We spend a lot of hours sending people into crawl spaces and under raised plant floors just to look around. Before we commit to a machine for that, I'd like you to build a prototype: a small multi-legged walking robot that our own workshop can put together and repair. We need one this year. It works indoors in the dry, on dusty concrete with pipes and ledges, so it has to get over a 120 mm step without hanging on its belly at the top or falling over backwards. It should turn on the spot, walk at 0.2 m/s on the level and last 15 minutes on a charge.

It has to fit a 750 x 350 x 300 mm space in the van, standing ready to walk, and weigh under 2 kg. It will walk into walls, so the front must take a 15 N push, square on in the middle, without damage. It should notice missing floor 300 mm ahead on its centre line, and also just outside its feet on either side.

Use the battery packs we already have: three-cell lithium polymer, 11.1 V, 1,500 mAh, 98 x 40 x 16 mm, 112 g, with a T-plug and a balance lead. They are charged out of the machine, so a technician must be able to swap one without tools. One switch on the robot has to cut all the drives.

# The design

## What a 120 mm step asks of a leg

The step decides the running gear. I size the legs at the 2 kg limit, 19.6 N.

| Option | At the brief's limits | Result |
|---|---|---|
| Plain wheels | Against a step above its axle, a wheel climbs by grip alone; to avoid that, three a side of over 240 mm take 720 mm | Under 30 mm of length left |
| Six jointed legs, three servos each | 18 x 54.6 g = 0.98 kg of servos | Half the mass |
| Six three-spoke wheel-legs, one servo each | 6 x 54.6 g = 0.33 kg; a foot reaches √3 x 89 = 154 mm up | Chosen |

Each leg turns endlessly on its own servo. The robot steers by running its sides at different speeds, so no steering joint is needed.

## Letting the legs pass each other

The axles lie 181 mm and 120 mm apart, but a foot sweeps 92 mm at its corners. Legs in one plane would collide. Spacing the axles 190 mm apart would cure that, but adds 79 mm of length. Instead, the middle legs stand 29.5 mm further out: 15 mm from a boss on the frame and 14.5 mm from hub spacers. That leaves 10.5 mm between the feet. The rear feet still pass the middle brackets by only about 4 mm.

A leg is three flat spokes stacked on the servo's horn. A one-piece star would be simpler, but one bent arm would scrap it. The horn's square of screws doesn't repeat at 120 degrees, so two spokes of each leg have it turned by 30 degrees, one of them lying face down.

## A back that bends and a tail that props

A rigid body would carry its front feet in the air over a crest until the weight tips it. A pitch joint 105 mm ahead of the middle axle goes 75 degrees up and 90 down. Fully up, it lifts the front axle by 84 mm. The limits are set by clearance: at the top, the neck stays 5 mm from the battery and 3 mm from its leads; at the bottom, the front feet pass the middle servos by 3 mm.

Behind, a tail swings 90 degrees each way and reaches 244 mm from its axis, to prop the robot against falling backwards.

## Torque, axis by axis

All nine servos are Dynamixel AX-12: 1.5 N m at stall, about 0.3 N m steady, 59 rpm unloaded. Standing on two feet, a leg has its contact 65 mm ahead of its axle.

| Axis and case | Needs | Has |
|---|---|---|
| Leg, all six pulling | 19.6/6 x 0.065 = 0.21 N m | 0.3 steady |
| Middle leg alone on its side | 9.8 x 0.065 = 0.64 N m | 1.5 stall, bursts only |
| Body joint, front held level | 0.5 kg x 9.81 x 0.09 m = 0.44 N m | 0.6 steady, two servos |
| Body joint, 15 N on the head | 15 x 0.132 = 2.0 N m | 3.0 stall, briefly |
| Tail | Propping force on a step, to be tested | 1.5 / 0.244 = 6 N at its tip, at stall |

The two body-joint servos lie side by side, coupled by the front plate. Their hinges and the tail's also run on an acetal bush at the servo's back. The legs have no outer bearing; the servo's plastic output bush carries them alone.

## From a snagged foot into the frame

A stalled leg pushes 1.5 / 0.089 = 17 N at its foot, 103 mm below the bracket's centre: 1.75 N m. M2 screws in 2.4 mm holes would slip before they bore. Two 3 mm dowels, 18.6 mm apart, take 94 N each instead. Their 6 mm seats see 94/(3 x 6) + 6 x 94 x 5/(3 x 6²) = 31 MPa, against about 48 for nylon. The screws only clamp.

The frame is a printed tub, 104 x 74 x 30 mm, with a full floor and a bulkhead. Under it runs the spine, a 3 mm strip that carries everything ahead. The front's 4.9 N at 0.2 m plus 3 N of servos and battery at 0.08 m give 1.2 N m. At 3 g, the section through two screw holes sees 3,600 / 34.8 mm³ = 103 MPa, against about 190.

## A head that gets knocked

The head is 300 mm wide, so that its end rangefinders look at the floor outside the middle feet, which reach 120 mm from the centre line. Flat on the head, they would see it only some 10 mm ahead of the landing front foot: 0.05 s at 0.2 m/s, or about one reading. Printed wedges tilt them 15 degrees further forward, to 22 in all. As that foot lands, its leg stands on two feet and the axle is 24 mm lower. From 176 mm up they then look 176 x tan 22° = 71 mm ahead of themselves, and 50 to 75 mm ahead of that foot. A third looks down in the middle. A fourth looks 23 degrees below level and meets the floor about 450 mm ahead of the feet. It sits behind the front rail, which takes the knocks.

A rigid mount would pass every blow into the neck at its full peak. A U of 0.8 mm spring steel gives first: 15 N x 47 mm / 3.2 mm³ = 220 MPa, well within spring temper. The 2 mm neck sees 15 x 126 / 16.8 = 112 MPa at its upper hinge screws, against about 190.

## Getting 12 A past a 3 A plug

Nine stalled servos and the electronics take 13.75 A, so a 15 A fuse sits in the red lead. The controller's battery plug bears 3 A. It feeds only the controller, the sensors and one servo. A power board inside the frame feeds the other eight through a transistor, which the controller's switched supply turns on. One switch is therefore meant to cut all the drives, but the board in the model has no transistor yet.

Servo leads run in chains of two at most. Their plugs bear 3 A as well, so a 15 A fuse can't protect them: each branch, and the controller's lead, has a 3 A fuse of its own on the power board. Two stalled servos take 3 A, and the controller's lead 1.75 A. Leads cross the body joint and the tail joint with slack, and two grey cables run down the neck from the head.

## Pieces for a single robot

| Pieces | Material | Process, and what it asks |
|---|---|---|
| Frame, servo clips, angle brackets, hinges, tail links, battery tray, sensor wedges | PA12 | Nylon powder printing: no draft or supports; brass inserts where threads are needed; dowel seats reamed |
| Spokes, front and joint plates | Aluminium 6061-T6, 2 mm | Laser-cut flat |
| Spine, neck, sensor bracket | Aluminium 5052-H32, 3, 2 and 1 mm | Laser-cut, bent; this temper folds without cracking |
| Head spring | Stainless 301, 0.8 mm | Laser-cut, formed round a mandrel |
| Feet | Natural rubber | Pressed in a mould, ribs and fold in one piece |
| Hub spacers; idler bushes | Aluminium; acetal | Turned |
| Head angle; head rail | Aluminium 6063-T6; PVC | Stock sections, sawn and drilled |
| Head plate | ABS, 2 mm | Laser-cut |
| Three circuit boards | FR4 | Two etched, the head's on a prototyping grid; all soldered |
| Battery pad and seat | Foam | Cut from self-adhesive sheet |

Servos, controller, rangefinders, fuses, connectors and fasteners are bought.

## Building and servicing

1. Set inserts and dowels; screw a clip to each servo.
2. Fit the tail, then the middle and rear drives, then the power board.
3. Build the front on the spine and screw it under the frame; add the controller.
4. Fit tray and battery, then the head.
5. Build each wheel-leg on the bench and fit it with its four hub screws.

To change the battery, pull the T-plug apart, open two straps and lift the pack out.

## Check against the brief

| Target | Verdict |
|---|---|
| 750 x 350 x 300 mm | Met: about 650 x 300 x 260, tail level, over feet and head leads |
| Under 2 kg | Estimated at 1.5 kg, perhaps 1.7; to be weighed |
| 120 mm step | Reach met, 154 mm; the climb, crest and tail prop to be tested |
| Turn on the spot | To be tested; the feet scrub |
| 0.2 m/s | With the middle leg at 0.64 N m, about 0.23 at 12 V but only 0.20 at the pack's 11.1 V; the mean over a step has to be worked out, and to be tested |
| 15 minutes | 1.5 Ah / 3 A = 30 minutes, estimated; to be tested |
| Dry, dusty concrete | Dust isn't dealt with: the frame has open windows, and nothing shields the servos or the rangefinders' lenses. Covers and a cleaning routine are needed |
| 15 N on the front | Spring, neck and joint torque hold by calculation with the body straight. Missed with the front raised: the push can turn the joint back until the neck crushes the pack's unfused leads. A fixed stop must catch it first; where it can bear 15 N x 0.202 m = 3.0 N m, and how much lift it costs, have to be worked out. A front foot held forward meets the wall before the head. Whole path to be tested |
| Missing floor ahead | Met standing, 360 to 450 mm; to be tested walking, as the body pitches |
| Missing floor at the sides | Seen 50 to 75 mm ahead of the landing front foot, at least 0.25 s at 0.2 m/s or about five readings; to be tested at walking speed. Missed in turns on the spot, since the end rangefinders look ahead of the floor beside the feet, and the rear feet swing sideways onto floor that none has seen: each side needs another rangefinder at the rear, with an input for it |
| Battery without tools | Met |
| One switch | Planned in the circuit, whose transistor is still to be chosen and tested; there is no separate emergency stop |
| One robot this year | Buildable, not costed; a mould for 18 feet is a lot of tooling. The date is open until delivery of the mould is confirmed, and of the servos, controller and rangefinders, whose types are no longer made |

Trade-offs I accept:

- The servos' position sensors are blind over 60 degrees, so the legs run open loop and their phase can drift. The drift itself stays open: the gait needs a routine that re-times each leg from the other 300 degrees.
- The weight lies about 30 mm ahead of the middle axle, so the robot can raise its front only when each leg stands on two feet.

I don't accept the next one. The pack has no protection board. It relies on the fuse, the servos' cut-back at 9.9 V and the controller's alarm. None of them stops the controller from draining a cell flat, which can burn at the next charge: a cut-off that watches each cell through the balance lead must disconnect everything, at the cost of one more plug to pull. That need is missed: a board that bears 13.75 A, its cut-off voltage under load and its place near the pack have to be worked out.

The cut-off, the joint's stop, the power board's transistor, the rear rangefinders and the dust covers aren't in the model that follows, and all of them hold up its release.

design.py (build123d, millimetres) builds the pieces and their assembly, and ends with product, the parts list, where each made piece names the folder of its shop programs. Its other words: bodies: what moves as one, the first standing still; joins: how the copies of a body hold; joints: a tree, each at 0 in the pose drawn; rolls: how it runs on the floor; cables: drawn only; order: each copy with the way it comes from, and how far; show: about six seconds of the product at work; along: threaded on before the wire is fixed; wobbles: wheels off centre; yearly: how many are made in a year; spec: the ratings, loads, sizes and flows of such a product; drives: what moves each axis; balances: it walks, flies, swims or balances. Part 1 of 3:

FILE: design.py
"""Six-legged wheel-leg robot with a pitch joint in its body, a tail and a rangefinder head. It walks toward -x."""
import math
from collections import defaultdict
from functools import cache
from itertools import pairwise

from build123d import *


# ---- Axes
HUB_Z = 89  # height of the axles, and radius of a wheel-leg
DECK_Z = HUB_Z + 14  # centre line of all brackets, of the body joint and of the tail joint
FRONT_X, JOINT_X, MIDDLE_X, REAR_X, TAIL_X = -181, -105, 0, 120, 130
TAIL_DROOP, FRONT_LEG_TURN = 11, 7
# At the upper limit the neck and its tie stay 5 mm from the pack and 3 from its leads; at the lower one the turning front feet pass the middle servos by 3 mm.
BODY_UP, BODY_DOWN, TAIL_SWING = 75, 90, 90  # angle limits set in the servos

# ---- Screws and the kit's hole pattern
M2_HOLE, M3_HOLE = 2.4, 3.4
PAN_HEAD = {2: (4, 1.6), 3: (5.6, 2.4)}  # ISO 7045: across, high
CAP_HEAD, HEX_HEAD_H = (3.8, 2, 1.5), 1.4  # ISO 4762 M2: across, high, key; ISO 4017 M2
NUT = {2: (4, 1.6), 3: (5.5, 2.4)}  # ISO 4032: across flats, high
LOCK_NUT_H, LOCK_NUT_COLLAR = 2.2, 3.8  # ISO 10511 M2
WASHER = (2.7, 6, 0.5)  # ISO 7089 M2.5, as a wide washer on M2: bore, outside, thick
SMALL_WASHER = (2.2, 5, 0.3)  # ISO 7089 M2
INSERT, BOSS_D = {2: (3, 4), 3: (4, 6)}, {2: 6.6, 3: 9}
HEAD_SEAT = 4.4  # counterbore for an M2 head
PITCH = 8
KIT_BORE, KIT_WIDTH, KIT_WALL = 8, 25, 3
DIAMOND = [(PITCH, 0), (0, PITCH), (0, -PITCH), (-PITCH, 0)]  # Dynamixel horn: four M2 on a 16 mm circle
# Two ISO 2338 dowels take a stalled leg's 1.75 N m from its bracket straight into the frame, with 94 N each. They are sheared at the face
# between the two, and press on their 6 mm seats with 31 MPa at most, without counting on the friction of the four screws.
DOWEL_D, DOWEL_L, DOWEL_PROUD, DOWELS = 3, 10, 4, [(7.5, -5.5), (-7.5, 5.5)]
DOWEL_SEAT, DOWEL_HOLE = 2.96, 3.3  # reamed and tight in the frame; the bracket pushes on
LEAD_IN = 0.4

# ---- Dynamixel AX-12 servo: z is its axis, y runs along the case
SERVO_W, SERVO_NOSE, SERVO_END = 32, 11.5, 38.5
SERVO_CORE_W, SERVO_CORE_END = 26, 35.5
SERVO_FACE, SERVO_PANEL, HORN_FACE = 16, 19, 21  # from the middle of the case
TAB_T, TAB_SKIN = 4.5, 1.8
TAB_X, TAB_YS, END_TAB_Y = 13.5, (6, 14, 22, 30), 36
HORN_D, HORN_T = 22, 4.6
SHAFT_D, SHAFT_L = 6, 6
IDLER_THREAD = 8
SOCKET_X, SOCKET_Y = 5.2, 16
CASE_SCREW_AT, CASE_SCREW_SEAT, SEAM_Z, SEAM, END_BAND_W = (9.5, 31.5), (3.6, 0.8), 10.5, 0.3, 12
BUS_PLUG, PORT_PLUG, SENSOR_PLUG = (9.9, 3.9, 8), (12.5, 3.9, 8), (7.8, 3.6, 7)  # Molex 5264 three-way, Molex 51065 five-way, JST PH three-way
BALANCE_PLUG, BUS_PITCH, PORT_PITCH = (12.3, 5.7, 7.5), 2.5, 2  # JST XH four-way
POWER_PLUG = (7.4, 3.9, 8)  # Molex 5264 two-way, at the pitch of the bus: the kit's own battery plug
SENSOR_PITCH, SENSOR_PINS = 2, {"+5V": 3, "GND": 2, "SIGNAL": 1}  # Sharp's pins, counted from the end with the lamp
SERVO_SOCKET_DEPTH, SOCKET_DEPTH, PLUG_GRIP = 7.4, 4, 0.04

# ---- Kit brackets
CLIP_EAR_Z, CLIP_EAR_R, CLIP_PLAY = 6.5, 3.5, 0.15
CLIP_EAR_FACE = SERVO_FACE + CLIP_PLAY + KIT_WALL
CLIP_EAR_SEAT = CLIP_EAR_FACE - 1.1
CLIP_SIDE, CLIP_END = TAB_X + CLIP_EAR_Z, END_TAB_Y + CLIP_EAR_Z  # outer face of a clip, from the servo's axis
ANGLE_SHORT, ANGLE_LONG, ANGLE_END_R = 15, 20, 11  # corner to the middle of each hole pattern
# With four screws in each leg, a snagged foot (17 N) turns a bracket by less than 2 degrees and stresses it to about 28 MPa
ANGLE_SHORT_T, ANGLE_LONG_T, ANGLE_SEAT = 5, 4, 2.8  # the heads in the long leg are sunk, to let the corner screw and its washer past
ANGLE_WEB, ANGLE_WEB_T, WASHER_SEAT = 12, 3, 5.4
SPACER_T, SPACER_COUNT, SPACER_CORNER = 3, 5, 5
SPACER_POCKET, SPACER_POCKET_PITCH = (2.5, 1, 1.6), 4.5
HINGE_LEG, HINGE_END_R, HINGE_RIB, HINGE_CORNER = 3.5, 11, 2, 4
HINGE_IDLER_SIDE = SERVO_PANEL + 1
HINGE_SEAT = 1.8  # under the heads of the horn screws
HINGE_HOLE_X, HINGE_TAPER = 6, 18
BODY_HINGE_REACH, BODY_HINGE_RIB, BODY_HINGE_BOLT_ZS = 54, 14, (2 * PITCH, -PITCH)
TAIL_HINGE_REACH, TAIL_HINGE_RIB = 28, 7
BUSH_D, BUSH_L, BUSH_FLANGE_D, BUSH_FLANGE_T, BUSH_BORE = 7.7, 5, 12, 1, 3.2
LINK_L, LINK_W, LINK_LEG, LINK_RIB_H, LINK_RIB = 80, 26, 4, 7, 1.6
LINK_CORNER, LINK_EYE_Z, LINK_END_R = 11, 30, 11.5
LINK_TAPER_Z, LINK_SLOT_X, LINK_BLEND = 16, 25.5, 12

# ---- Wheel-legs
SPOKE_L, SPOKE_W, SPOKE_T, SPOKE_HEEL, SPOKE_CORNER = 98, 30, 2, 15, 1
SPOKE_ANGLES, SPOKE_SKEW = (150, 270, 30), 30  # from the horn outward
FOOT_R, FOOT_SCREW_Y, FOOT_HEEL = 65, 6, 5
FOOT_W, FOOT_T, FOOT_TREAD, FOOT_HOLE = 47, 2, 2, 2.2
FOOT_LAND, FOOT_FLARE_R, FOOT_FOLD_R = 8.5, 6, 3.5  # it lies flat under its screws and bulges into a hollow fold, which cushions each step
FOOT_RIB, FOOT_RIB_PITCH, CROSS_RIBS = 2, 11.5, (4.5, 12.5, 20)  # cross ribs, from the screws outward; one more runs along the crown
HUB_SPACER_D, HUB_SPACER_L, HUB_SPACER_BORE = 8, 14.5, 2.5  # they set the middle legs out past the others
FRONT_LIFT = HUB_Z * (math.cos(math.radians(FRONT_LEG_TURN)) - 1) + FOOT_W / 2 * math.sin(math.radians(FRONT_LEG_TURN))
BODY_PITCH = math.degrees(math.asin(FRONT_LIFT / (JOINT_X - FRONT_X)))

# ---- Body frame and CM-510 controller
FRAME_L, FRAME_W, FRAME_H, FRAME_Z = 104, 74, 30, DECK_Z - 17
# The spine's 3.6 N m at 3 g goes as a couple of 58 N into the front wall and the bulkhead, which tie the floor to both sides
FRAME_DECK, FRAME_RIM, FRAME_FLOOR, BULKHEAD_X = 2.5, 9, 2, 22.5
FRAME_PAD_W, FRAME_PAD_T, HEX_TRAP = 24, 3, (4.3, 2)  # behind each bracket; the trap of a bolt's head: across flats, deep
FRAME_X = TAIL_X - TAIL_HINGE_REACH - FRAME_L / 2
RIM_Y, RIM_SCREW_XS = 31.5, (-28, -12, 28, 44)
SPINE_SCREWS = [(x, y) for x in (-45, 17) for y in (-9, 9)]
TAIL_HINGE_SCREWS = [(u * PITCH, v * HINGE_HOLE_X) for u in (-1, 1) for v in (-1, 1)]
SIDE_WINDOWS, WINDOW_H, WINDOW_Z, WINDOW_R = ((9, 20), (-40, 12)), 14, 15, 3  # side windows: place, length
# Ways for the power board's leads and their plugs: across, up, wide, high
FRONT_WAYS, REAR_WAYS = ((-10, 23, 24, 7), (17, 11.2, 12, 7)), ((28, 18, 5.5, 12),)
CASE_L, CASE_W, CASE_H, CASE_FLANGE, CASE_HUMP = 86, 55, 15, 3, 3
PORT_Z, PORT_ROW, SIDE_PORT_Z = 8, 2.5, 9.5  # a D9 plug in the serial jack passes over the screw below it
ROCKER_AT, START_AT, MODE_X, RADIO_AT, JACK_X, POWER_X = (-18, -11), (24, 8), -26, (0, -15), -29, -8
ROCKER_SIZE, RADIO_SIZE, JACK_SIZE = (10, 15, 3), (16, 6, 3), (8, 7)
HUMP_X, HUMP_Y, KEY_PITCH, KEY_DISH = 21, -14, 10, 0.8
RIM_HOLES = 12
FRONT_PORTS = {"right bus": (19, 0), "link bus": (7.5, 0), "tilt signal": (-6, -1), "tilt select": (-6, 1), "left bus": (-19, 0)}  # across, row
REAR_PORTS = {"right bus": (19, 0), "head select": (6, 0), "head signal": (-8, 0), "rear bus": (-20, 0)}
SPARE_PORTS = ("right bus", "left bus")
# A port of the CM-510 is output, 5 V, analogue input, ground and an idle pin. With one output a port, each multiplexer takes two ports.
PORT_PINS = {"signal": {"S0": 1, "+5V": 2, "SIGNAL": 3, "GND": 4}, "select": {"S1": 1, "GND": 4}}
OUTER_Y = FRAME_W / 2 + ANGLE_LONG  # middle of the front and rear servos
MIDDLE_Y = OUTER_Y + SPACER_COUNT * SPACER_T
JOINT_Y = HORN_FACE + HINGE_LEG + 0.1
STACK_X, REAR_ANGLE_X = MIDDLE_X + CLIP_SIDE + ANGLE_SHORT, REAR_X - CLIP_SIDE - ANGLE_SHORT

# ---- Aluminium strips. A course is the middle line in x and z: start, heading, and rows of (straight, bend, inner radius)
STRIP_W, STRIP_T, STRIP_CORNER = 30, 2, 1.5
FRONT_PLATE_L, JOINT_PLATE_L = 140, 102
FRONT_PLATE_X, JOINT_PLATE_X = JOINT_X - BODY_HINGE_REACH - STRIP_T, JOINT_X + CLIP_END  # their front faces
HINGE_BOLT_YS = [JOINT_Y - z for z in BODY_HINGE_BOLT_ZS]
SPINE_BOLT_Z = 7
SPINE_T, SPINE_R = 3, 3
SPINE_X, SPINE_END_X = JOINT_PLATE_X + STRIP_T + SPINE_T / 2, FRAME_X + BULKHEAD_X + KIT_WALL / 2  # the end lies under the frame
SPINE_BEND = SPINE_R + SPINE_T / 2
SPINE = ((SPINE_END_X, FRAME_Z - SPINE_T / 2), 180, ((SPINE_END_X - SPINE_X - SPINE_BEND, -90, SPINE_R), (68, -83, SPINE_R), (20, 0, 0)))
NECK = ((FRONT_PLATE_X - STRIP_T / 2, DECK_Z - STRIP_W / 2), 90, ((43, 48, 10), (46, -83, 8), (29, 0, 0)))
SPRING_T, SPRING_ROWS = 0.8, ((22, -150, 6), (26, 0, 0))
SPRING_HOLES, SPRING_HOLE_Y = (4, 12), 9  # from each end of the spring

# ---- Head: its origin is the top rear edge of the angle
HEAD_RISE = 8  # above the end of the spring
HEAD_ANGLE_L, HEAD_ANGLE_W, HEAD_ANGLE_T = 140, 30, 1.5
HEAD_L, HEAD_W, HEAD_T = 300, 52, 2
HEAD_FRONT, HEAD_UNDERSIDE = -HEAD_ANGLE_T - HEAD_W, -HEAD_ANGLE_T - HEAD_T
NOTCH_Y, NOTCH_R, NOTCH_DEPTH = 113, 20, 16
RAIL_W, RAIL_H, RAIL_T = 21, 4, 1
LEAD_HOLE_Y, LEAD_HOLE = 42, 12  # for the leads of the two middle rangefinders
GROMMET_D, GROMMET_BORE, GROMMET_LIP = 16, 8, 2  # stock grommet 12 x 8 x 1.5
SENSOR_HOLES, SENSOR_HOLE, SENSOR_EAR_T = 37, 3.2, 1.5  # Sharp GP2D120
SENSOR_L, SENSOR_W, SENSOR_H, SENSOR_TAB = 29.5, 13, 13.5, 12.4
SENSOR_HOOD_W, LAMP_X, DETECTOR_X = 8.4, -10.25, 5.75
END_SENSOR_X, END_SENSOR_Y, MID_SENSOR_X = -28, 142, -20
# Wedges tilt the end sensors forward, to see the floor 50 to 75 mm ahead of the landing front foot; flat on the head they would see 10
END_TILT, WEDGE_L, WEDGE_W, WEDGE_H, WEDGE_GAP = 15, 44, 8, 16, 24  # height in the middle; gap between the two feet
WEDGE_FACE = Pos(0, 0, -WEDGE_H) * Rot(0, END_TILT, 0)
RAIL_SCREW_X = END_SENSOR_X - SENSOR_HOLES / 2
RAIL_SCREW_YS = (-END_SENSOR_Y, -SENSOR_HOLES / 2, SENSOR_HOLES / 2, END_SENSOR_Y)
RAIL_HOLES = [(y, HEAD_FRONT + RAIL_W / 2 - RAIL_SCREW_X) for y in RAIL_SCREW_YS]
# The forward sensor looks 23 degrees below the level and meets the floor 450 mm ahead of the feet. It stands 5 mm behind the rail, which takes the knocks.
EYE_T, EYE_W, EYE_HOLES, EYE_BEND = 1, 46, (5, 19), 60  # its bracket
EYE = ((RAIL_SCREW_X - EYE_HOLES[0], HEAD_UNDERSIDE - EYE_T / 2), 0, ((9.5, -EYE_BEND, 1), (24, 0, 0)))
EYE_NOTCH_W, EYE_NOTCH_END = 16, 9  # way for the middle sensor's plug

# ---- Boards and battery
BOARD_T, STANDOFF_L, BOARD_SPACER_D, BOARD_M2, BOARD_M3 = 1.6, 5, 6, 2.2, 3.2
HEAD_BOARD_X, HEAD_BOARD_SIZE, BOARD_SCREW_Y = -17, (47, 62), 27
HEAD_BOARD_HOLES = [(MID_SENSOR_X - HEAD_BOARD_X, s * SENSOR_HOLES / 2, BOARD_M2) for s in (-1, 1)] + [(0, BOARD_SCREW_Y, BOARD_M3)]
GRID, GRID_HOLE, GRID_COLUMNS, GRID_ROWS = 2.54, 1, 18, 24
HEAD_PADS = {  # first of a row of wire pads, in steps of the grid; the others follow toward -y
    "left": (-7.5, -7.5), "right": (-7.5, 9.5), "middle": (-7.5, 5.5), "ahead": (-5.5, 5.5), "head signal": (7.5, -1.5), "head select": (7.5, 2.5),
}
HEAD_LINKS = (("GND", -6.5, -4.5, -8.5), ("+5V", -4.5, 4.5, -6.5), ("left", -3.5, 5.5, -9.5), ("GND", 7.5, 10.5, 3.5), ("+5V", 6.5, 3.5, -0.5))  # wire links: net, column, rows
TILT_PADS = {"tilt signal": (-10.5, -3), "tilt select": (-10.5, 4)}  # first of each row
TILT_BOARD_X, TILT_BOARD_SIZE, TILT_BOARD_HOLES = -35, (28, 28), [(-10.5, 10.5), (10.5, -10.5)]
# The controller's battery socket bears 3 A, so a power board inside the frame feeds the servos
POWER_BOARD_X, POWER_BOARD_Z, POWER_BOARD_SIZE = -20, 7, (40, 50)  # in the frame
POWER_BOARD_HOLES = [(-16.5, 6), (16.5, 21.5), (16.5, -21.5), (-9.5, -21.5)]
BRANCHES = {"link": (-16.5, -4, -90), "front": (-16.5, -16, -90), "left": (2, -13, 0), "right": (2, -4, 0), "rear": (15.5, -8, -90)}  # middle pin, turn
BUS_HEADER, BUS_HEADER_DEPTH = (11.1, 5.1, 6), 5
BOARD_FUSE, BOARD_FUSES = (6.1, 2.7, 2.7), [(15, 2 + 3.5 * k) for k in range(5)]  # one for each branch with servos, one for the controller's lead
CONTROLLER_PADS = ((13, -17), (17, -17))  # plus, minus
XT30, XT30_NOSE, XT30_SOCKET_L, XT30_PITCH, XT30_Y = (10.2, 5.2, 12), (8.6, 4, 5), 13.1, 5, 17  # the plug with its sleeve; the socket's mouth to its pins
XT30_PINS, XT30_PIN_HOLE = [(XT30_SOCKET_L - POWER_BOARD_SIZE[0] / 2, XT30_Y + s * XT30_PITCH / 2) for s in (1, -1)], 1.9  # minus, plus
BATTERY_T, BATTERY_L, BATTERY_H, BATTERY_EDGE, BATTERY_END_R = 16, 98, 40, 3, 1.5
# The pack stands on foam in a tray, between two end stops, under two soft straps
TRAY_T, TRAY_FOOT_H, TRAY_FOOT_W, TRAY_FOOT_YS = 2, 2.5, 4, (-38.5, -11, 11, 38.5)  # a foot on each row of the joint servos' tabs; the grey cables pass between
TRAY_Z, TRAY_FRONT, TRAY_PLAY, TRAY_STOP_H = DECK_Z + SERVO_W / 2 + TRAY_FOOT_H, 12, 1, 10  # its underside; its front edge, from the middle of the pack
TRAY_LUG_T, TRAY_LUG_W, TRAY_BOLT_Y, TRAY_BOLT_Z = 3, 9, 47.5, 8  # the bolts lie so far above the middle of the joint plate
SEAT_T, SEAT_W, SEAT_L = 1.5, 14, 64
STRAP_W, STRAP_T, STRAP_Y, STRAP_LAP, STRAP_SLOT = 10, 1.5, 23, 28, (2, 11)
PAD_T, PAD_H, PAD_Z = 3, 30, -4
BATTERY_X, BATTERY_Z = SPINE_X - SPINE_T / 2 - PAD_T - BATTERY_T / 2, TRAY_Z + TRAY_T + SEAT_T + BATTERY_H / 2
BALANCE_AT = (-38, -14)  # behind the pack: across, up
# The fuse stands in its holder on a shelf of the tray, 7 mm behind the pack
FUSE_X, FUSE_Y, HOLDER, HOLDER_NECK = 19, 34, (8, 16, 12), (6, 6)  # from the middle of the pack; a neck at each end: across, long
FUSE, FUSE_DEPTH, FEED_TIE_SLOT = (3.8, 10.9, 8.8), 4, (2, 3.5)  # the body of a mini blade fuse
STRIPPED = 10  # of the grey cables' sheath, at each end
TAPE_AT, TAPE_L, TAPE_D = (-26, -34, DECK_Z + 20), 18, 6.5
INLINE_PLUG, INLINE_PLUG_Z = (7.6, 2.5, 12), GROMMET_LIP
T_PLUG, T_PLUG_Y, T_PLUG_Z = (8, 14, 13), 43, 10  # each half, in its sleeve; where they part
T_BLADE_L, T_BLADES = 8, ((0, 3, 1.2, 4), (0, -3, 4, 1.2))  # place and section of each
BAND_W, BAND_T, BAND_Y = 5, 1, 36
TIE_W, TIE_T, TIE_HEAD = 2.5, 1, (5, 3.6, 4.7)
GREY_D, CORE_D, BUS_D, WIRE_D, POWER_D, FEED_D = 3.2, 1, 1.5, 1.3, 3.5, 2

UP = (Align.CENTER, Align.CENTER, Align.MIN)
DOWN = (Align.CENTER, Align.CENTER, Align.MAX)


def seat(origin, x_dir, z_dir):
    return Location(Plane(origin, x_dir, z_dir))


def straights(course, t):
    """A place at the start of each straight of a bent strip: x runs along it, z to its left, from the middle of the sheet."""
    (x, z), heading, rows = course
    at, found = Pos(x, 0, z) * Rot(0, -heading, 0), []
    for length, bend, radius in rows:
        found.append(at)
        r = math.copysign(radius + t / 2, bend)
        at = at * Pos(length, 0, r) * Rot(0, -bend, 0) * Pos(0, 0, -r)
    return found


def fold(under, t):
    """Course of a layer of a foot that lies on so much rubber: flat on the spoke, up a slope, round the fold and back."""
    along = HUB_Z - FOOT_R - FOOT_TREAD - FOOT_T - FOOT_FOLD_R + FOOT_HEEL - FOOT_LAND  # from the centre of the flare to that of the fold
    across, radii = SPOKE_T / 2 + FOOT_T + FOOT_FLARE_R, FOOT_FLARE_R + FOOT_T + FOOT_FOLD_R
    slope = math.sqrt(along**2 + across**2 - radii**2)
    flare, r = math.degrees(math.atan2(radii, slope) - math.atan2(across, along)), FOOT_FLARE_R + FOOT_T - under - t
    rows = ((FOOT_LAND, -flare, r), (slope, 180 + 2 * flare, FOOT_FOLD_R + under), (slope, -flare, r), (FOOT_LAND, 0, 0))
    return (-FOOT_HEEL, -SPOKE_T / 2 - under - t / 2), 0, rows


FOOT, TREAD = fold(0, FOOT_T), fold(FOOT_T, FOOT_TREAD)
LONG_RIBS = [-(FOOT_W - FOOT_RIB) / 2, -FOOT_RIB_PITCH, 0, FOOT_RIB_PITCH, (FOOT_W - FOOT_RIB) / 2]

FRONT = Pos(JOINT_X, 0, DECK_Z) * Rot(0, BODY_PITCH, 0) * Pos(-JOINT_X, 0, -DECK_Z)
NECK_TOP = FRONT * straights(NECK, STRIP_T)[-1] * Pos(NECK[2][-1][0], 0, (STRIP_T + SPRING_T) / 2) * Rot(0, 180, 0)
SPRING = ((0, 0), 0, SPRING_ROWS)
HEAD = NECK_TOP * straights(SPRING, SPRING_T)[-1] * Pos(SPRING_ROWS[-1][0] + HEAD_RISE, 0, SPRING_T / 2) * Rot(0, 90, 0)

# Holes in the strips: (which straight, along it, across, diameter)
SPINE_HOLES = (
    [(0, SPINE_END_X - FRAME_X - x, y, M3_HOLE) for x, y in SPINE_SCREWS]
    + [(0, SPINE_END_X - TILT_BOARD_X - x, y, M2_HOLE) for x, y in TILT_BOARD_HOLES]
    + [(1, DECK_Z + s * SPINE_BOLT_Z - SPINE[0][1] - SPINE_BEND, 0, M3_HOLE) for s in (-1, 1)]
)
NECK_HOLES = [(0, STRIP_W / 2 + a * HINGE_HOLE_X, s * HINGE_BOLT_YS[0], M2_HOLE) for a in (-1, 1) for s in (-1, 1)] + [
    (2, NECK[2][-1][0] - a, s * SPRING_HOLE_Y, M2_HOLE) for a in SPRING_HOLES for s in (-1, 1)
]
SPRING_BOLTS = [(k, SPRING_ROWS[-1][0] - a if k else a, s * SPRING_HOLE_Y, M2_HOLE) for k in (0, 1) for a in SPRING_HOLES for s in (-1, 1)]
FOOT_HOLES = [(k, along, s * FOOT_SCREW_Y, FOOT_HOLE) for k, along in ((0, FOOT_HEEL), (3, FOOT_LAND - FOOT_HEEL)) for s in (-1, 1)]
EYE_BOLTS = [(k, along, s * SENSOR_HOLES / 2, M2_HOLE) for k, along in enumerate(EYE_HOLES) for s in (-1, 1)]
HEAD_ANGLE_TOP_HOLES = [(MID_SENSOR_X, s * SENSOR_HOLES / 2, M2_HOLE) for s in (-1, 1)] + [(HEAD_BOARD_X, BOARD_SCREW_Y, M3_HOLE), (MID_SENSOR_X, LEAD_HOLE_Y, LEAD_HOLE)]
HEAD_ANGLE_BACK_HOLES = [(s * SPRING_HOLE_Y, -HEAD_RISE - a) for a in SPRING_HOLES for s in (-1, 1)]
GRID_HOLES = [
    (x, y)
    for x in [(i - (GRID_COLUMNS - 1) / 2) * GRID for i in range(GRID_COLUMNS)]
    for y in [(j - (GRID_ROWS - 1) / 2) * GRID for j in range(GRID_ROWS)]
    if all(math.hypot(x - u, y - v) > d + 1.2 for u, v, d in HEAD_BOARD_HOLES)
]


# ================================================================ Wheel-legs


def spoke(skew):
    with BuildPart() as bar:
        with BuildSketch():
            with Locations((SPOKE_L / 2 - SPOKE_HEEL, 0)):
                RectangleRounded(SPOKE_L, SPOKE_W, SPOKE_CORNER)
            with PolarLocations(PITCH, 4, start_angle=skew):
                Circle(M2_HOLE / 2, mode=Mode.SUBTRACT)
            with Locations((FOOT_R, -FOOT_SCREW_Y), (FOOT_R, FOOT_SCREW_Y)):
                Circle(M2_HOLE / 2, mode=Mode.SUBTRACT)
        extrude(amount=SPOKE_T)
    return bar.part


@cache
def make_spoke():
    return spoke(0)


@cache
def make_skew_spoke():
    """The horn's square of holes doesn't repeat at 120 degrees: two spokes of each leg have it turned, and one of them lies face down."""
    return spoke(SPOKE_SKEW)


@cache
def make_foot():
    """Casing with a grid of ribs, folded over the spoke's tip; x runs outward from its screws."""
    with BuildPart() as foot:
        add(bent_strip(TREAD, FOOT_TREAD, FOOT_W, []))
        for left, right in pairwise(LONG_RIBS):  # a row of cells between each two long ribs
            with BuildSketch(Plane.XZ.offset(left + FOOT_RIB / 2)):
                Rectangle(2 * FOOT_W, FOOT_W)
                Rectangle(2 * FOOT_W, FOOT_RIB, mode=Mode.SUBTRACT)
                with Locations(*[(x, 0) for x in CROSS_RIBS]):
                    Rectangle(FOOT_RIB, FOOT_W, mode=Mode.SUBTRACT)
            extrude(amount=right - left - FOOT_RIB, mode=Mode.SUBTRACT)
        add(bent_strip(FOOT, FOOT_T, FOOT_W, FOOT_HOLES))
    return foot.part


@cache
def make_hub_spacer():
    with BuildPart() as spacer:
        Cylinder(HUB_SPACER_D / 2, HUB_SPACER_L, align=UP)
        chamfer(spacer.edges().filter_by(GeomType.CIRCLE), LEAD_IN)
        Cylinder(HUB_SPACER_BORE / 2, HUB_SPACER_L, align=UP, mode=Mode.SUBTRACT)
    return spacer.part


# ================================================================ Kit brackets


def kit_holes():
    """The pattern that all brackets share: a bore with four M2 holes round it."""
    with BuildSketch() as holes:
        Circle(KIT_BORE / 2)
        with Locations(*DIAMOND):
            Circle(M2_HOLE / 2)
    return holes.sketch


@cache
def make_servo_clip():
    """Plate with four ears that straddle a servo's tabs, on its side or on its end."""
    with BuildPart() as clip:
        Box(2 * CLIP_EAR_FACE, KIT_WIDTH, KIT_WALL, align=UP)
        chamfer(clip.faces().sort_by(Axis.Z)[0].edges().filter_by(Axis.Y), 1.2)
        for side in (-1, 1):
            with BuildSketch(Plane.YZ.offset(side * (CLIP_EAR_FACE - KIT_WALL / 2))):
                with Locations((-PITCH, CLIP_EAR_Z), (PITCH, CLIP_EAR_Z)):
                    Circle(CLIP_EAR_R)
                    Rectangle(2 * CLIP_EAR_R, CLIP_EAR_Z - KIT_WALL, align=(Align.CENTER, Align.MAX))
                    Circle(M2_HOLE / 2, mode=Mode.SUBTRACT)
            extrude(amount=KIT_WALL / 2, both=True)
            with BuildSketch(Plane.YZ.offset(side * CLIP_EAR_SEAT)):
                with Locations((-PITCH, CLIP_EAR_Z), (PITCH, CLIP_EAR_Z)):
                    Circle(HEAD_SEAT / 2)
            extrude(amount=side * KIT_WALL, mode=Mode.SUBTRACT)
        with Locations(*DIAMOND):
            Cylinder(BOSS_D[2] / 2, INSERT[2][1], align=UP)
            Cylinder(INSERT[2][0] / 2, INSERT[2][1], align=UP, mode=Mode.SUBTRACT)
        Cylinder(KIT_BORE / 2, KIT_WALL, align=UP, mode=Mode.SUBTRACT)
    return clip.part


@cache
def make_angle_bracket():
    """Its short leg (along x) is bolted to the frame, its long leg (along y) carries a servo clip."""
    with BuildPart() as angle:
        for plane, reach, depth in ((Plane.XZ, ANGLE_SHORT, -ANGLE_SHORT_T), (Plane.YZ, ANGLE_LONG, ANGLE_LONG_T)):
            with BuildSketch(plane) as leg:
                Rectangle(reach + ANGLE_END_R + 1, KIT_WIDTH, align=(Align.MIN, Align.CENTER))
                fillet(leg.vertices().group_by(Axis.X)[-1], ANGLE_END_R)
                with Locations((reach, 0)):
                    add(kit_holes(), mode=Mode.SUBTRACT)
            extrude(amount=depth)
        for side in (-1, 1):  # a web in the corner along each edge, which runs past the screws of the short leg
            with BuildSketch(Plane.XY.offset(side * KIT_WIDTH / 2)):
                with Locations((ANGLE_LONG_T, ANGLE_SHORT_T)):
                    Rectangle(ANGLE_WEB, ANGLE_WEB, align=Align.MIN)
                with Locations((ANGLE_LONG_T + ANGLE_WEB, ANGLE_SHORT_T + ANGLE_WEB)):
                    Circle(ANGLE_WEB, mode=Mode.SUBTRACT)
            extrude(amount=-side * ANGLE_WEB_T)
        with Locations(seat((ANGLE_SHORT, 0, 0), (1, 0, 0), (0, 1, 0))):
            with Locations(*DOWELS):
                Cylinder(DOWEL_HOLE / 2, ANGLE_SHORT_T, align=UP, mode=Mode.SUBTRACT)
                Cone(DOWEL_HOLE / 2 + LEAD_IN, DOWEL_HOLE / 2, LEAD_IN, align=UP, mode=Mode.SUBTRACT)
            with Locations(*[(x, y, ANGLE_SHORT_T) for x, y in DIAMOND[1:3]]):
                Cylinder(WASHER_SEAT / 2, ANGLE_WEB_T, align=UP, mode=Mode.SUBTRACT)
        with BuildSketch(Plane.YZ.offset(ANGLE_SEAT)):
            with Locations(*[(ANGLE_LONG + x, y) for x, y in DIAMOND]):
                Circle(HEAD_SEAT / 2)
        extrude(amount=ANGLE_WEB_T, mode=Mode.SUBTRACT)
    return angle.part


@cache
def spacer_boss():
    """Sets a middle drive out from the frame."""
    with BuildPart() as plate:
        with BuildSketch() as outline:
            Rectangle(KIT_WIDTH, KIT_WIDTH)
            chamfer(outline.vertices(), SPACER_CORNER)
        extrude(amount=SPACER_T)
        chamfer(plate.edges().filter_by(Axis.Z, reverse=True), SEAM)
        with GridLocations(SPACER_POCKET_PITCH, KIT_WIDTH - SPACER_POCKET[1], 3, 2):
            with Locations((0, 0, SPACER_T / 2)):
                Box(*SPACER_POCKET, mode=Mode.SUBTRACT)
    with BuildPart() as boss:
        with Locations(*[(0, 0, k * SPACER_T) for k in range(SPACER_COUNT)]):
            add(plate.part)
    return boss.part


def hinge(reach, rib, insert_zs=()):
    """U-bracket about a servo's axis (z): one leg is screwed to the horn, the other runs on the idler bush. Its web lies toward -y."""
    top, bottom = HORN_FACE + HINGE_LEG, -HINGE_IDLER_SIDE - HINGE_LEG
    with BuildPart() as bracket:
        with BuildSketch(Plane.XY.offset(bottom)):
            with BuildLine():
                Polyline((HINGE_END_R, 0), (KIT_WIDTH / 2, -HINGE_TAPER), (KIT_WIDTH / 2, -reach), (-KIT_WIDTH / 2, -reach), (-KIT_WIDTH / 2, -HINGE_TAPER), (-HINGE_END_R, 0))
                CenterArc((0, 0), HINGE_END_R, 0, 180)
            make_face()
        extrude(amount=top - bottom)
        chamfer(bracket.faces().sort_by(Axis.Y)[0].edges().filter_by(Axis.X), HINGE_CORNER)
        for depth, width, corner in ((rib, KIT_WIDTH, 4), (KIT_WALL, KIT_WIDTH - 2 * HINGE_RIB, 2)):  # the gap between the legs, and the pocket between the ribs
            with BuildSketch(Plane.YZ) as gap:
                with Locations((depth - reach, -HINGE_IDLER_SIDE)):
                    Rectangle(2 * reach, HINGE_IDLER_SIDE + HORN_FACE, align=Align.MIN)
                fillet(gap.vertices().group_by(Axis.X)[0], corner)
            extrude(amount=width / 2, both=True, mode=Mode.SUBTRACT)
        with BuildSketch(Plane.XY.offset(bottom)):
            add(kit_holes())
            with Locations(*[(0, -y) for y in range(3 * PITCH, reach - rib, 2 * PITCH)] or [(0, -PITCH)]):
                Circle(M2_HOLE / 2)
        extrude(amount=top - bottom, mode=Mode.SUBTRACT)
        with Locations(*[(x, y, HORN_FACE + HINGE_SEAT) for x, y in DIAMOND]):
            Cylinder(HEAD_SEAT / 2, HINGE_LEG, align=UP, mode=Mode.SUBTRACT)
        with BuildSketch(Plane.XZ.offset(reach)):
            with GridLocations(2 * HINGE_HOLE_X, PITCH, 2, 5):
                Circle(M2_HOLE / 2)
        extrude(amount=-KIT_WALL - 1, mode=Mode.SUBTRACT)
        for z in insert_zs:
            with Locations(*[seat((s * HINGE_HOLE_X, -reach, z), (1, 0, 0), (0, 1, 0)) for s in (-1, 1)]):
                Cylinder(BOSS_D[2] / 2, INSERT[2][1], align=UP)
                Cylinder(INSERT[2][0] / 2, INSERT[2][1], align=UP, mode=Mode.SUBTRACT)
        chamfer(bracket.edges().filter_by(GeomType.CIRCLE).filter_by(lambda e: abs(e.radius - KIT_BORE / 2) < 0.01 and e.arc_center.Z < bottom + 0.01), LEAD_IN)
    return bracket.part


@cache
def make_body_hinge():
    return hinge(BODY_HINGE_REACH, BODY_HINGE_RIB, BODY_HINGE_BOLT_ZS)


@cache
def make_tail_hinge():
    return hinge(TAIL_HINGE_REACH, TAIL_HINGE_RIB)


@cache
def make_idler_bush():
    """Stands on the servo's back, at z = 0; its flange keeps the hinge's leg on."""
    with BuildPart() as bush:
        Cylinder(BUSH_D / 2, BUSH_L, align=UP)
        with Locations((0, 0, BUSH_L)):
            Cylinder(BUSH_FLANGE_D / 2, BUSH_FLANGE_T, align=UP)
        rims = bush.edges().filter_by(GeomType.CIRCLE).sort_by(Axis.Z)
        chamfer([rims[0], rims[-1]], LEAD_IN)
        Cylinder(BUSH_BORE / 2, BUSH_L + BUSH_FLANGE_T, align=UP, mode=Mode.SUBTRACT)
    return bush.part


@cache
def make_tail_link():
    """Wide U-bracket with a rib along each edge; its web lies on z = 0."""
    half, inside, tip = LINK_L / 2, LINK_L / 2 - LINK_LEG, LINK_EYE_Z + LINK_END_R

    def trough(x, z, corner):
        return [(-x, tip), (-x, z + corner), (corner - x, z), (x - corner, z), (x, z + corner), (x, tip)]

    with BuildPart() as link:
        with BuildSketch(Plane.YZ):
            with BuildLine():
                Polyline((-LINK_END_R, LINK_EYE_Z), (-LINK_W / 2, LINK_TAPER_Z), (-LINK_W / 2, 0), (LINK_W / 2, 0), (LINK_W / 2, LINK_TAPER_Z), (LINK_END_R, LINK_EYE_Z))
                CenterArc((0, LINK_EYE_Z), LINK_END_R, 0, 180)
            make_face()
            with Locations((0, LINK_EYE_Z)):
                add(kit_holes(), mode=Mode.SUBTRACT)
        extrude(amount=half, both=True)
        chamfer(link.faces().sort_by(Axis.Z)[0].edges().filter_by(Axis.Y), LINK_CORNER)
        for floor, corner, width in ((LINK_RIB_H, LINK_CORNER, LINK_W), (KIT_WALL, LINK_CORNER - 2, LINK_W - 2 * LINK_RIB)):
            with BuildSketch(Plane.XZ) as hollow:
                Polygon(*trough(inside, floor, corner), align=None)
                fillet(hollow.vertices().sort_by(Axis.Y)[:4], LINK_BLEND)
            extrude(amount=width / 2, both=True, mode=Mode.SUBTRACT)
        with BuildSketch():
            with Locations((-PITCH, 0)):
                with GridLocations(PITCH, 2 * PITCH, 5, 2):
                    Circle(M2_HOLE / 2)
            with Locations((-PITCH, 0), (PITCH, 0)):
                Circle(M2_HOLE / 2)
            with Locations((2 * PITCH, 0)):
                Circle(2.25)
                with PolarLocations(PITCH, 4, start_angle=45):
                    Circle(M2_HOLE / 2)
            with Locations((-2 * PITCH, 0), (0, 0)):
                Rectangle(8, 6)
            with Locations((-LINK_SLOT_X, 0), (LINK_SLOT_X, 0)):
                Rectangle(3, 7)
        extrude(amount=LINK_RIB_H, mode=Mode.SUBTRACT)
        with Locations((0, 0, 4.5)):  # a window for leads in each corner
            Box(LINK_L, 8, 6.5, align=UP, mode=Mode.SUBTRACT)
    return link.part


BOSS_L = {"middle": SPACER_COUNT * SPACER_T, "rear": 0}


def frame_seat(axle, side):
    """The face on which a drive's bracket is bolted to the frame's side: z points out of it, x away from the servo."""
    x, away = (STACK_X, 1) if axle == "middle" else (REAR_ANGLE_X, -1)
    return seat((x - FRAME_X, side * (FRAME_W / 2 + BOSS_L[axle]), DECK_Z - FRAME_Z), (away, 0, 0), (0, side, 0))


BRACKET_INSERTS = {"middle": DIAMOND[1:], "rear": DIAMOND}
FRAME_SEATS = [(axle, frame_seat(axle, side)) for axle in BRACKET_INSERTS for side in (-1, 1)]
POWER_BOARD_POSTS = [(POWER_BOARD_X + x, y) for x, y in POWER_BOARD_HOLES]
TAIL_SEAT = seat((FRAME_L / 2, 0, DECK_Z - FRAME_Z), (0, 1, 0), (1, 0, 0))
RIM_SCREWS = [(x, s * RIM_Y) for x in RIM_SCREW_XS for s in (-1, 1)]


@cache
def make_body_frame():
    """Tub with a bulkhead: the spine is screwed under its floor, the power board on posts inside, the controller's flange on its rim."""
    inner_w, wall = FRAME_W - 2 * KIT_WALL, KIT_WALL + FRAME_PAD_T
    with BuildPart() as frame:
        with BuildSketch():
            RectangleRounded(FRAME_L, FRAME_W, 2)
        extrude(amount=FRAME_H)
        with BuildSketch(Plane.XY.offset(FRAME_FLOOR)):
            RectangleRounded(FRAME_L - 2 * KIT_WALL, inner_w, 1)
            with Locations((BULKHEAD_X, 0)):
                Rectangle(KIT_WALL, inner_w, mode=Mode.SUBTRACT)
        extrude(amount=FRAME_H - FRAME_DECK - FRAME_FLOOR, mode=Mode.SUBTRACT)
        with BuildSketch(Plane.XY.offset(FRAME_H)):
            RectangleRounded(FRAME_L - 2 * FRAME_RIM, FRAME_W - 2 * FRAME_RIM, 4)
            with GridLocations(PITCH, 2 * RIM_Y, RIM_HOLES, 2):
                Circle(M2_HOLE / 2)
        extrude(amount=-FRAME_DECK, mode=Mode.SUBTRACT)
        with BuildSketch(Plane.XZ):
            for x, length in SIDE_WINDOWS:
                with Locations((x, WINDOW_Z)):
                    RectangleRounded(length, WINDOW_H, WINDOW_R)
        extrude(amount=FRAME_W / 2, both=True, mode=Mode.SUBTRACT)
        for x, ways in ((KIT_WALL / 2 - FRAME_L / 2, FRONT_WAYS), (BULKHEAD_X, REAR_WAYS), (FRAME_L / 2 - KIT_WALL / 2, REAR_WAYS)):
            with BuildSketch(Plane.YZ.offset(x)):
                for y, z, width, height in ways:
                    with Locations((y, z)):
                        RectangleRounded(width, height, 1)
            extrude(amount=KIT_WALL / 2, both=True, mode=Mode.SUBTRACT)
        for axle, at in FRAME_SEATS:
            with Locations(at * Pos(0, 0, -BOSS_L[axle])):
                Box(FRAME_PAD_W, FRAME_PAD_W - 2, wall, align=DOWN)
                if BOSS_L[axle]:
                    add(spacer_boss())
        with Locations(*[(x, y, POWER_BOARD_Z) for x, y in POWER_BOARD_POSTS]):
            Cylinder(BOSS_D[2] / 2, POWER_BOARD_Z, align=DOWN)
            Cylinder(INSERT[2][0] / 2, INSERT[2][1] + 1.5, align=DOWN, mode=Mode.SUBTRACT)
        with Locations(*SPINE_SCREWS):
            Cylinder(BOSS_D[3] / 2, INSERT[3][1] + 2, align=UP)
            Cylinder(INSERT[3][0] / 2, INSERT[3][1] + 2, align=UP, mode=Mode.SUBTRACT)
        with Locations(*[(x, y, FRAME_H) for x, y in RIM_SCREWS]):
            Cylinder(BOSS_D[2] / 2, INSERT[2][1] + 2.5, align=DOWN)
            Cylinder(INSERT[2][0] / 2, INSERT[2][1] + 1, align=DOWN, mode=Mode.SUBTRACT)
        with Locations(*[TAIL_SEAT * Pos(x, y) for x, y in TAIL_HINGE_SCREWS]):
            Cylinder(BOSS_D[2] / 2, INSERT[2][1] + 1, align=DOWN)
            Cylinder(INSERT[2][0] / 2, INSERT[2][1] + 1, align=DOWN, mode=Mode.SUBTRACT)
        for axle, at in FRAME_SEATS:
            depth = wall + BOSS_L[axle]
            with BuildSketch(Plane(at)):
                Circle(KIT_BORE / 2)
                with Locations(*DOWELS):
                    Circle(DOWEL_SEAT / 2)
            extrude(amount=-depth - 2, mode=Mode.SUBTRACT)
            with Locations(*[at * Pos(x, y) for x, y in BRACKET_INSERTS[axle]]):  # blind in a boss, clear of the rim's inserts
                Cylinder(INSERT[2][0] / 2, wall + 2, align=DOWN, mode=Mode.SUBTRACT)
            if axle == "middle":  # its fourth bolt comes from inside, and the trap holds its head
                with BuildSketch(Plane(at * Pos(*DIAMOND[0], -depth))):
                    RegularPolygon(HEX_TRAP[0] / 2, 6, major_radius=False, rotation=30)
                extrude(amount=HEX_TRAP[1], mode=Mode.SUBTRACT)
                with Locations(at * Pos(*DIAMOND[0])):
                    Cylinder(M2_HOLE / 2, depth, align=DOWN, mode=Mode.SUBTRACT)
    return frame.part


# ================================================================ Plates and strips


def cross_plate(length, holes):
    """x runs across the robot, y upward; holes are (x, y, diameter) of the right half."""
    with BuildPart() as plate:
        with BuildSketch():
            RectangleRounded(length, STRIP_W, STRIP_CORNER)
            for x, y, d in holes:
                with Locations(*{(x, y), (-x, y)}):
                    Circle(d / 2, mode=Mode.SUBTRACT)
        extrude(amount=STRIP_T)
    return plate.part


@cache
def make_front_plate():
    clip = [(OUTER_Y + x, y, M2_HOLE) for x, y in DIAMOND[:3]]
    return cross_plate(FRONT_PLATE_L, clip + [(x, s * HINGE_HOLE_X, M2_HOLE) for x in HINGE_BOLT_YS for s in (-1, 1)])


@cache
def make_joint_plate():
    clip = [(JOINT_Y + x, y, M2_HOLE) for x, y in DIAMOND[:3]]
    return cross_plate(JOINT_PLATE_L, clip + [(TRAY_BOLT_Y, TRAY_BOLT_Z, M2_HOLE)] + [(0, s * SPINE_BOLT_Z, M3_HOLE) for s in (-1, 1)])


def bent_strip(course, t, width, holes):
    starts, rows = straights(course, t), course[2]
    with BuildPart() as strip:
        for start, (length, bend, radius) in zip(starts, rows):
            with Locations(start):
                Box(length, width, t, align=(Align.MIN, Align.CENTER, Align.CENTER))
            if bend:
                with BuildSketch(Plane(start * Pos(length, 0, 0) * Rot(0, 90, 0))):
                    Rectangle(t, width)
                centre = start * Pos(length, 0, math.copysign(radius + t / 2, bend))
                revolve(axis=Axis(centre.position, (0, -math.copysign(1, bend), 0)), revolution_arc=abs(bend))
        for k, along, across, d in holes:
            with Locations(starts[k] * Pos(along, across)):
                Cylinder(d / 2, t + 1, mode=Mode.SUBTRACT)
    return strip.part


@cache
def make_spine():
    """Joins the joint plate to the body frame, carries the accelerometer, and rises behind the battery."""
    return bent_strip(SPINE, SPINE_T, STRIP_W, SPINE_HOLES)


@cache
def make_neck():
    return bent_strip(NECK, STRIP_T, STRIP_W, NECK_HOLES)


@cache
def make_head_spring():
    """U of thin steel that gives when the head knocks against something."""
    return bent_strip(SPRING, SPRING_T, STRIP_W, SPRING_BOLTS)


@cache
def make_sensor_bracket():
    with BuildPart() as bracket:
        add(bent_strip(EYE, EYE_T, EYE_W, EYE_BOLTS))
        with Locations(straights(EYE, EYE_T)[1] * Pos(EYE_NOTCH_END, 0)):
            Box(EYE_W, EYE_NOTCH_W, EYE_W, align=(Align.MAX, Align.CENTER, Align.CENTER), mode=Mode.SUBTRACT)
    return bracket.part


def foam(width, height, t):
    with BuildPart() as sheet:
        with BuildSketch():
            RectangleRounded(width, height, STRIP_CORNER)
        extrude(amount=t)
    return sheet.part


@cache
def make_battery_pad():
    return foam(STRIP_W, PAD_H, PAD_T)


@cache
def make_battery_seat():
    return foam(SEAT_W, SEAT_L, SEAT_T)


TRAY_BACK = BATTERY_T / 2 + PAD_T  # the rear face of the joint plate
FEED_TIE_YS = [FUSE_Y + s * (HOLDER[1] + HOLDER_NECK[1]) / 2 for s in (-1, 1)]

@cache
def make_battery_tray():
    """Stands on the joint servos and is bolted to the joint plate; its origin is on its underside, below the middle of the pack."""
    half, neck = BATTERY_L / 2 + TRAY_PLAY + TRAY_T, HOLDER_NECK[0] / 2
    bolt_z = DECK_Z + TRAY_BOLT_Z - TRAY_Z
    with BuildPart() as tray:
        with BuildSketch() as floor:
            with Locations((-TRAY_FRONT, 0)):
                Rectangle(TRAY_FRONT + TRAY_BACK + TRAY_LUG_T, 2 * half, align=(Align.MIN, Align.CENTER))
            with Locations((FUSE_X + neck, half)):  # shelf for the fuse
                Rectangle(FUSE_X, 2 * (half - FUSE_Y), align=Align.MAX)
            with Locations((TRAY_BACK - LEAD_IN, 0)):  # notch for the spine
                Rectangle(FUSE_X, STRIP_W + 2 * TRAY_PLAY, align=(Align.MIN, Align.CENTER), mode=Mode.SUBTRACT)
            fillet(floor.vertices().group_by(Axis.X)[0] + floor.vertices().group_by(Axis.X)[-1], STRIP_CORNER)
            with GridLocations(BATTERY_T + STRAP_SLOT[0], 2 * STRAP_Y, 2, 2):
                Rectangle(*STRAP_SLOT, mode=Mode.SUBTRACT)
            with Locations(*[(FUSE_X - neck, y) for y in FEED_TIE_YS]):
                Rectangle(*FEED_TIE_SLOT, align=(Align.MAX, Align.CENTER), mode=Mode.SUBTRACT)
        extrude(amount=TRAY_T)
        with Locations(*[(-BATTERY_T / 2, y) for y in TRAY_FOOT_YS]):
            Box(BATTERY_T / 2, TRAY_FOOT_W, TRAY_FOOT_H, align=(Align.MIN, Align.CENTER, Align.MAX))
        with BuildSketch(Plane.XZ.offset(half - TRAY_T / 2), Plane.XZ.offset(TRAY_T / 2 - half)) as stop:
            Rectangle(BATTERY_T, TRAY_T + TRAY_STOP_H, align=(Align.CENTER, Align.MIN))
            fillet(stop.vertices().group_by(Axis.Y)[-1], BATTERY_EDGE)
        extrude(amount=TRAY_T / 2, both=True)
        with BuildSketch(Plane.YZ.offset(TRAY_BACK)):  # lugs behind the joint plate
            with Locations((-TRAY_BOLT_Y, bolt_z), (TRAY_BOLT_Y, bolt_z)):
                Circle(TRAY_LUG_W / 2)
                Rectangle(TRAY_LUG_W, -bolt_z, align=(Align.CENTER, Align.MIN))
                Circle(M2_HOLE / 2, mode=Mode.SUBTRACT)
        extrude(amount=TRAY_LUG_T)
    return tray.part


# ================================================================ Head


@cache
def make_head_angle():
    """Stock angle with its heel on the y axis; in the head it lies upside down."""
    with BuildPart() as angle:
        with BuildSketch(Plane.XZ):
            Rectangle(HEAD_ANGLE_W, HEAD_ANGLE_T, align=Align.MIN)
            Rectangle(HEAD_ANGLE_T, HEAD_ANGLE_W, align=Align.MIN)
        extrude(amount=HEAD_ANGLE_L / 2, both=True)
        for x, y, d in HEAD_ANGLE_TOP_HOLES:
            with Locations((-x, y)):
                Cylinder(d / 2, HEAD_ANGLE_T, align=UP, mode=Mode.SUBTRACT)
        with BuildSketch(Plane.YZ):
            with Locations(*[(y, -z) for y, z in HEAD_ANGLE_BACK_HOLES]):
                Circle(M2_HOLE / 2)
        extrude(amount=HEAD_ANGLE_T, mode=Mode.SUBTRACT)
    return angle.part


@cache
def make_head_plate():
    """The bar that carries the rangefinders; the leads of the outer two pass through its notches."""
    with BuildPart() as plate:
        with BuildSketch():
            with Locations((HEAD_FRONT + HEAD_W / 2, 0)):
                RectangleRounded(HEAD_W, HEAD_L, 1)
            with Locations(*[(HEAD_FRONT + HEAD_W + NOTCH_R - NOTCH_DEPTH, s * NOTCH_Y) for s in (-1, 1)]):
                Circle(NOTCH_R, mode=Mode.SUBTRACT)
            with Locations(*[(RAIL_SCREW_X, y) for y in RAIL_SCREW_YS], *[(RAIL_SCREW_X + SENSOR_HOLES, s * END_SENSOR_Y) for s in (-1, 1)]):
                Circle(M2_HOLE / 2, mode=Mode.SUBTRACT)
            for x, y, d in HEAD_ANGLE_TOP_HOLES:
                with Locations((x, y)):
                    Circle(d / 2, mode=Mode.SUBTRACT)
            with Locations((MID_SENSOR_X, LEAD_HOLE_Y)):  # room for the grommet's lip
                Circle(GROMMET_D / 2 + 0.5, mode=Mode.SUBTRACT)
        extrude(amount=HEAD_T)
    return plate.part


@cache
def make_head_rail():
    """Shallow channel that stiffens the front edge of the head."""
    with BuildPart() as rail:
        Box(HEAD_L, RAIL_W, RAIL_H, align=UP)
        with Locations((0, 0, RAIL_T)):
            Box(HEAD_L, RAIL_W - 2 * RAIL_T, RAIL_H, align=UP, mode=Mode.SUBTRACT)
        with Locations(*RAIL_HOLES):
            Cylinder(M2_HOLE / 2, RAIL_T, align=UP, mode=Mode.SUBTRACT)
    return rail.part


@cache
def make_sensor_wedge():
    """Tilts an end rangefinder forward; its top lies on z = 0, under the head plate."""
    half, fall = WEDGE_L / 2, WEDGE_L / 2 * math.tan(math.radians(END_TILT))
    with BuildPart() as wedge:
        with BuildSketch(Plane.XZ):
            Polygon((-half, 0), (-half, fall - WEDGE_H), (half, -fall - WEDGE_H), (half, 0), align=None)
            with Locations((0, -KIT_WALL)):
                Rectangle(WEDGE_GAP, 2 * WEDGE_H, align=(Align.CENTER, Align.MAX), mode=Mode.SUBTRACT)
        extrude(amount=WEDGE_W / 2, both=True)
        with Locations((-SENSOR_HOLES / 2, 0, 0), (SENSOR_HOLES / 2, 0, 0)):
            Cylinder(INSERT[2][0] / 2, INSERT[2][1] + 0.5, align=DOWN, mode=Mode.SUBTRACT)
        with Locations(*[WEDGE_FACE * Pos(s * SENSOR_HOLES / 2, 0, 0) for s in (-1, 1)]):
            Cylinder(INSERT[2][0] / 2, INSERT[2][1] + 0.5, align=UP, mode=Mode.SUBTRACT)
    return wedge.part


@cache
def make_head_board():
    """Multiplexer of the four rangefinders, on a prototyping grid."""
    with BuildPart() as board:
        with BuildSketch():
            Rectangle(*HEAD_BOARD_SIZE)
            with Locations(*GRID_HOLES):
                Circle(GRID_HOLE / 2, mode=Mode.SUBTRACT)
            for x, y, d in HEAD_BOARD_HOLES:
                with Locations((x, y)):
                    Circle(d / 2, mode=Mode.SUBTRACT)
        extrude(amount=BOARD_T)
    return board.part


@cache
def make_tilt_board():
    """Three-axis accelerometer with its multiplexer."""
    with BuildPart() as board:
        with BuildSketch():
            Rectangle(*TILT_BOARD_SIZE)
            with Locations(*TILT_BOARD_HOLES):
                Circle(BOARD_M2 / 2, mode=Mode.SUBTRACT)
        extrude(amount=BOARD_T)
    return board.part


@cache
def make_power_board():
    """Feeds four branches of the servo bus through a transistor that the controller's power switch turns on, and the controller itself; each has its own fuse."""
    with BuildPart() as board:
        with BuildSketch():
            Rectangle(*POWER_BOARD_SIZE)
            with Locations(*POWER_BOARD_HOLES):
                Circle(BOARD_M2 / 2, mode=Mode.SUBTRACT)
            with Locations(*XT30_PINS):
                Circle(XT30_PIN_HOLE / 2, mode=Mode.SUBTRACT)
        extrude(amount=BOARD_T)
    return board.part


# ================================================================ Bought units

SIDE_TABS = [(s * TAB_X, y) for s in (-1, 1) for y in TAB_YS]
END_TABS = [(s * PITCH, END_TAB_Y) for s in (-1, 1)]


@cache
def make_servo():
    """Case of the AX-12, which holds its motor, 254:1 spur gears, output bush, potentiometer and driver board."""
    w, core, nut = SERVO_W / 2, SERVO_CORE_W / 2, NUT[2]
    with BuildPart() as case:
        with BuildSketch() as outline:
            with Locations((0, -SERVO_NOSE)):
                Rectangle(SERVO_CORE_W, SERVO_NOSE + SERVO_CORE_END, align=(Align.CENTER, Align.MIN))
            chamfer(outline.vertices().group_by(Axis.Y)[0], 4.5)
            chamfer(outline.vertices().group_by(Axis.Y)[-1], 2.5)
        extrude(amount=SERVO_FACE, both=True)
        with BuildSketch(Plane.XY.offset(-SEAM_Z), Plane.XY.offset(SEAM_Z)):  # seams between the three parts of the case
            add(outline.sketch)
            offset(amount=-SEAM, mode=Mode.SUBTRACT)
        extrude(amount=SEAM / 2, both=True, mode=Mode.SUBTRACT)
        with Locations((0, SERVO_CORE_END)):  # sunken band across the end
            Box(END_BAND_W, 2 * SEAM, 2 * SEAM_Z, mode=Mode.SUBTRACT)
        for side in (-1, 1):  # the tabs along each face, with slots for their nuts
            with BuildSketch(Plane.XY.offset(side * SERVO_FACE)):
                Polygon((core, 0), (w, 2.5), (w, 33), (11, SERVO_END), (5, SERVO_END), (4, SERVO_CORE_END), (0, SERVO_CORE_END), (0, 0), align=None)
                mirror(about=Plane.YZ)
                with GridLocations(SERVO_W, PITCH, 2, 3):
                    with Locations((0, sum(TAB_YS) / 4)):
                        Circle(1, mode=Mode.SUBTRACT)
            extrude(amount=-side * TAB_T)
            with BuildSketch(Plane.XY.offset(side * SERVO_FACE)):
                with Locations(*SIDE_TABS, *END_TABS):
                    Circle(1.1)
            extrude(amount=-side * (TAB_T + 0.5), mode=Mode.SUBTRACT)
            with BuildSketch(Plane.XY.offset(side * (SERVO_FACE - TAB_SKIN))):
                with Locations(*[(x + math.copysign(0.5, x), y) for x, y in SIDE_TABS]):
                    Rectangle(5.8, nut[0] + 0.1)
                with Locations(*[(x, y + 0.5) for x, y in END_TABS]):
                    Rectangle(nut[0] + 0.1, 5.8)
            extrude(amount=-side * (nut[1] + 0.1), mode=Mode.SUBTRACT)
        with BuildSketch(Plane.XY.offset(SERVO_FACE)):  # gear cover beside the horn
            with Locations((0, 19)):
                RectangleRounded(19, 26, 2)
            Circle(HORN_D / 2 + 0.5, mode=Mode.SUBTRACT)
        extrude(amount=SERVO_PANEL - SERVO_FACE)
        chamfer(case.edges().group_by(Axis.Z)[-1].sort_by(Axis.Y)[-1], 1)
        with BuildSketch(Plane.XY.offset(-SERVO_FACE)):  # back cover with its socket block
            with Locations((0, 11.5)):
                RectangleRounded(19, 41, 4)
            with Locations((0, SOCKET_Y - 1)):
                Rectangle(23, 7.5)
        extrude(amount=SERVO_FACE - SERVO_PANEL)
        across, deep = CASE_SCREW_SEAT
        with Locations(*[Rot(0, turn, 0) * Pos(s * CASE_SCREW_AT[0], CASE_SCREW_AT[1], SERVO_FACE - deep) for turn in (0, 180) for s in (-1, 1)]):  # case screws
            Cylinder(across / 2, SERVO_PANEL - SERVO_FACE + deep, align=UP, mode=Mode.SUBTRACT)
            Cylinder(across / 3, deep - 0.1, align=UP)
        with Locations((0, 23, SERVO_PANEL)):  # label field
            Box(17, 8, 0.3, align=DOWN, mode=Mode.SUBTRACT)
        with Locations((-SOCKET_X, SOCKET_Y, -SERVO_PANEL), (SOCKET_X, SOCKET_Y, -SERVO_PANEL)):
            Box(*BUS_PLUG[:2], SERVO_SOCKET_DEPTH, align=UP, mode=Mode.SUBTRACT)
        with Locations((0, 0, -SERVO_PANEL)):
            Cylinder(1.5, IDLER_THREAD, align=UP, mode=Mode.SUBTRACT)
        with Locations((0, 0, SERVO_FACE)):
            Cylinder(SHAFT_D / 2 + 0.03, SHAFT_L, align=DOWN, mode=Mode.SUBTRACT)
    return case.part


@cache
def make_horn():
    with BuildPart() as horn:
        with Locations((0, 0, HORN_FACE)):
            Cylinder(HORN_D / 2, HORN_T, align=DOWN)
            chamfer(horn.edges().filter_by(GeomType.CIRCLE).sort_by(Axis.Z)[-1], LEAD_IN)
            Cylinder(SHAFT_D / 2, HORN_FACE - SERVO_FACE + SHAFT_L, align=DOWN)
            Cylinder(3, 0.6, align=DOWN, mode=Mode.SUBTRACT)  # its centre screw lies below the face
            with Locations(*DIAMOND):
                Cylinder(1, HORN_T, align=DOWN, mode=Mode.SUBTRACT)
    return horn.part


def port_size(name):
    return BUS_PLUG if "bus" in name else PORT_PLUG


def port_seat(end, y, row):
    """Mouth of a socket in the controller's front (-1) or rear (1) wall; z points out of it."""
    return seat((end * CASE_L / 2, y, PORT_Z + row * PORT_ROW), (0, 1, 0), (end, 0, 0))


def side_seat(x):
    return seat((x, -CASE_W / 2, SIDE_PORT_Z), (1, 0, 0), (0, -1, 0))
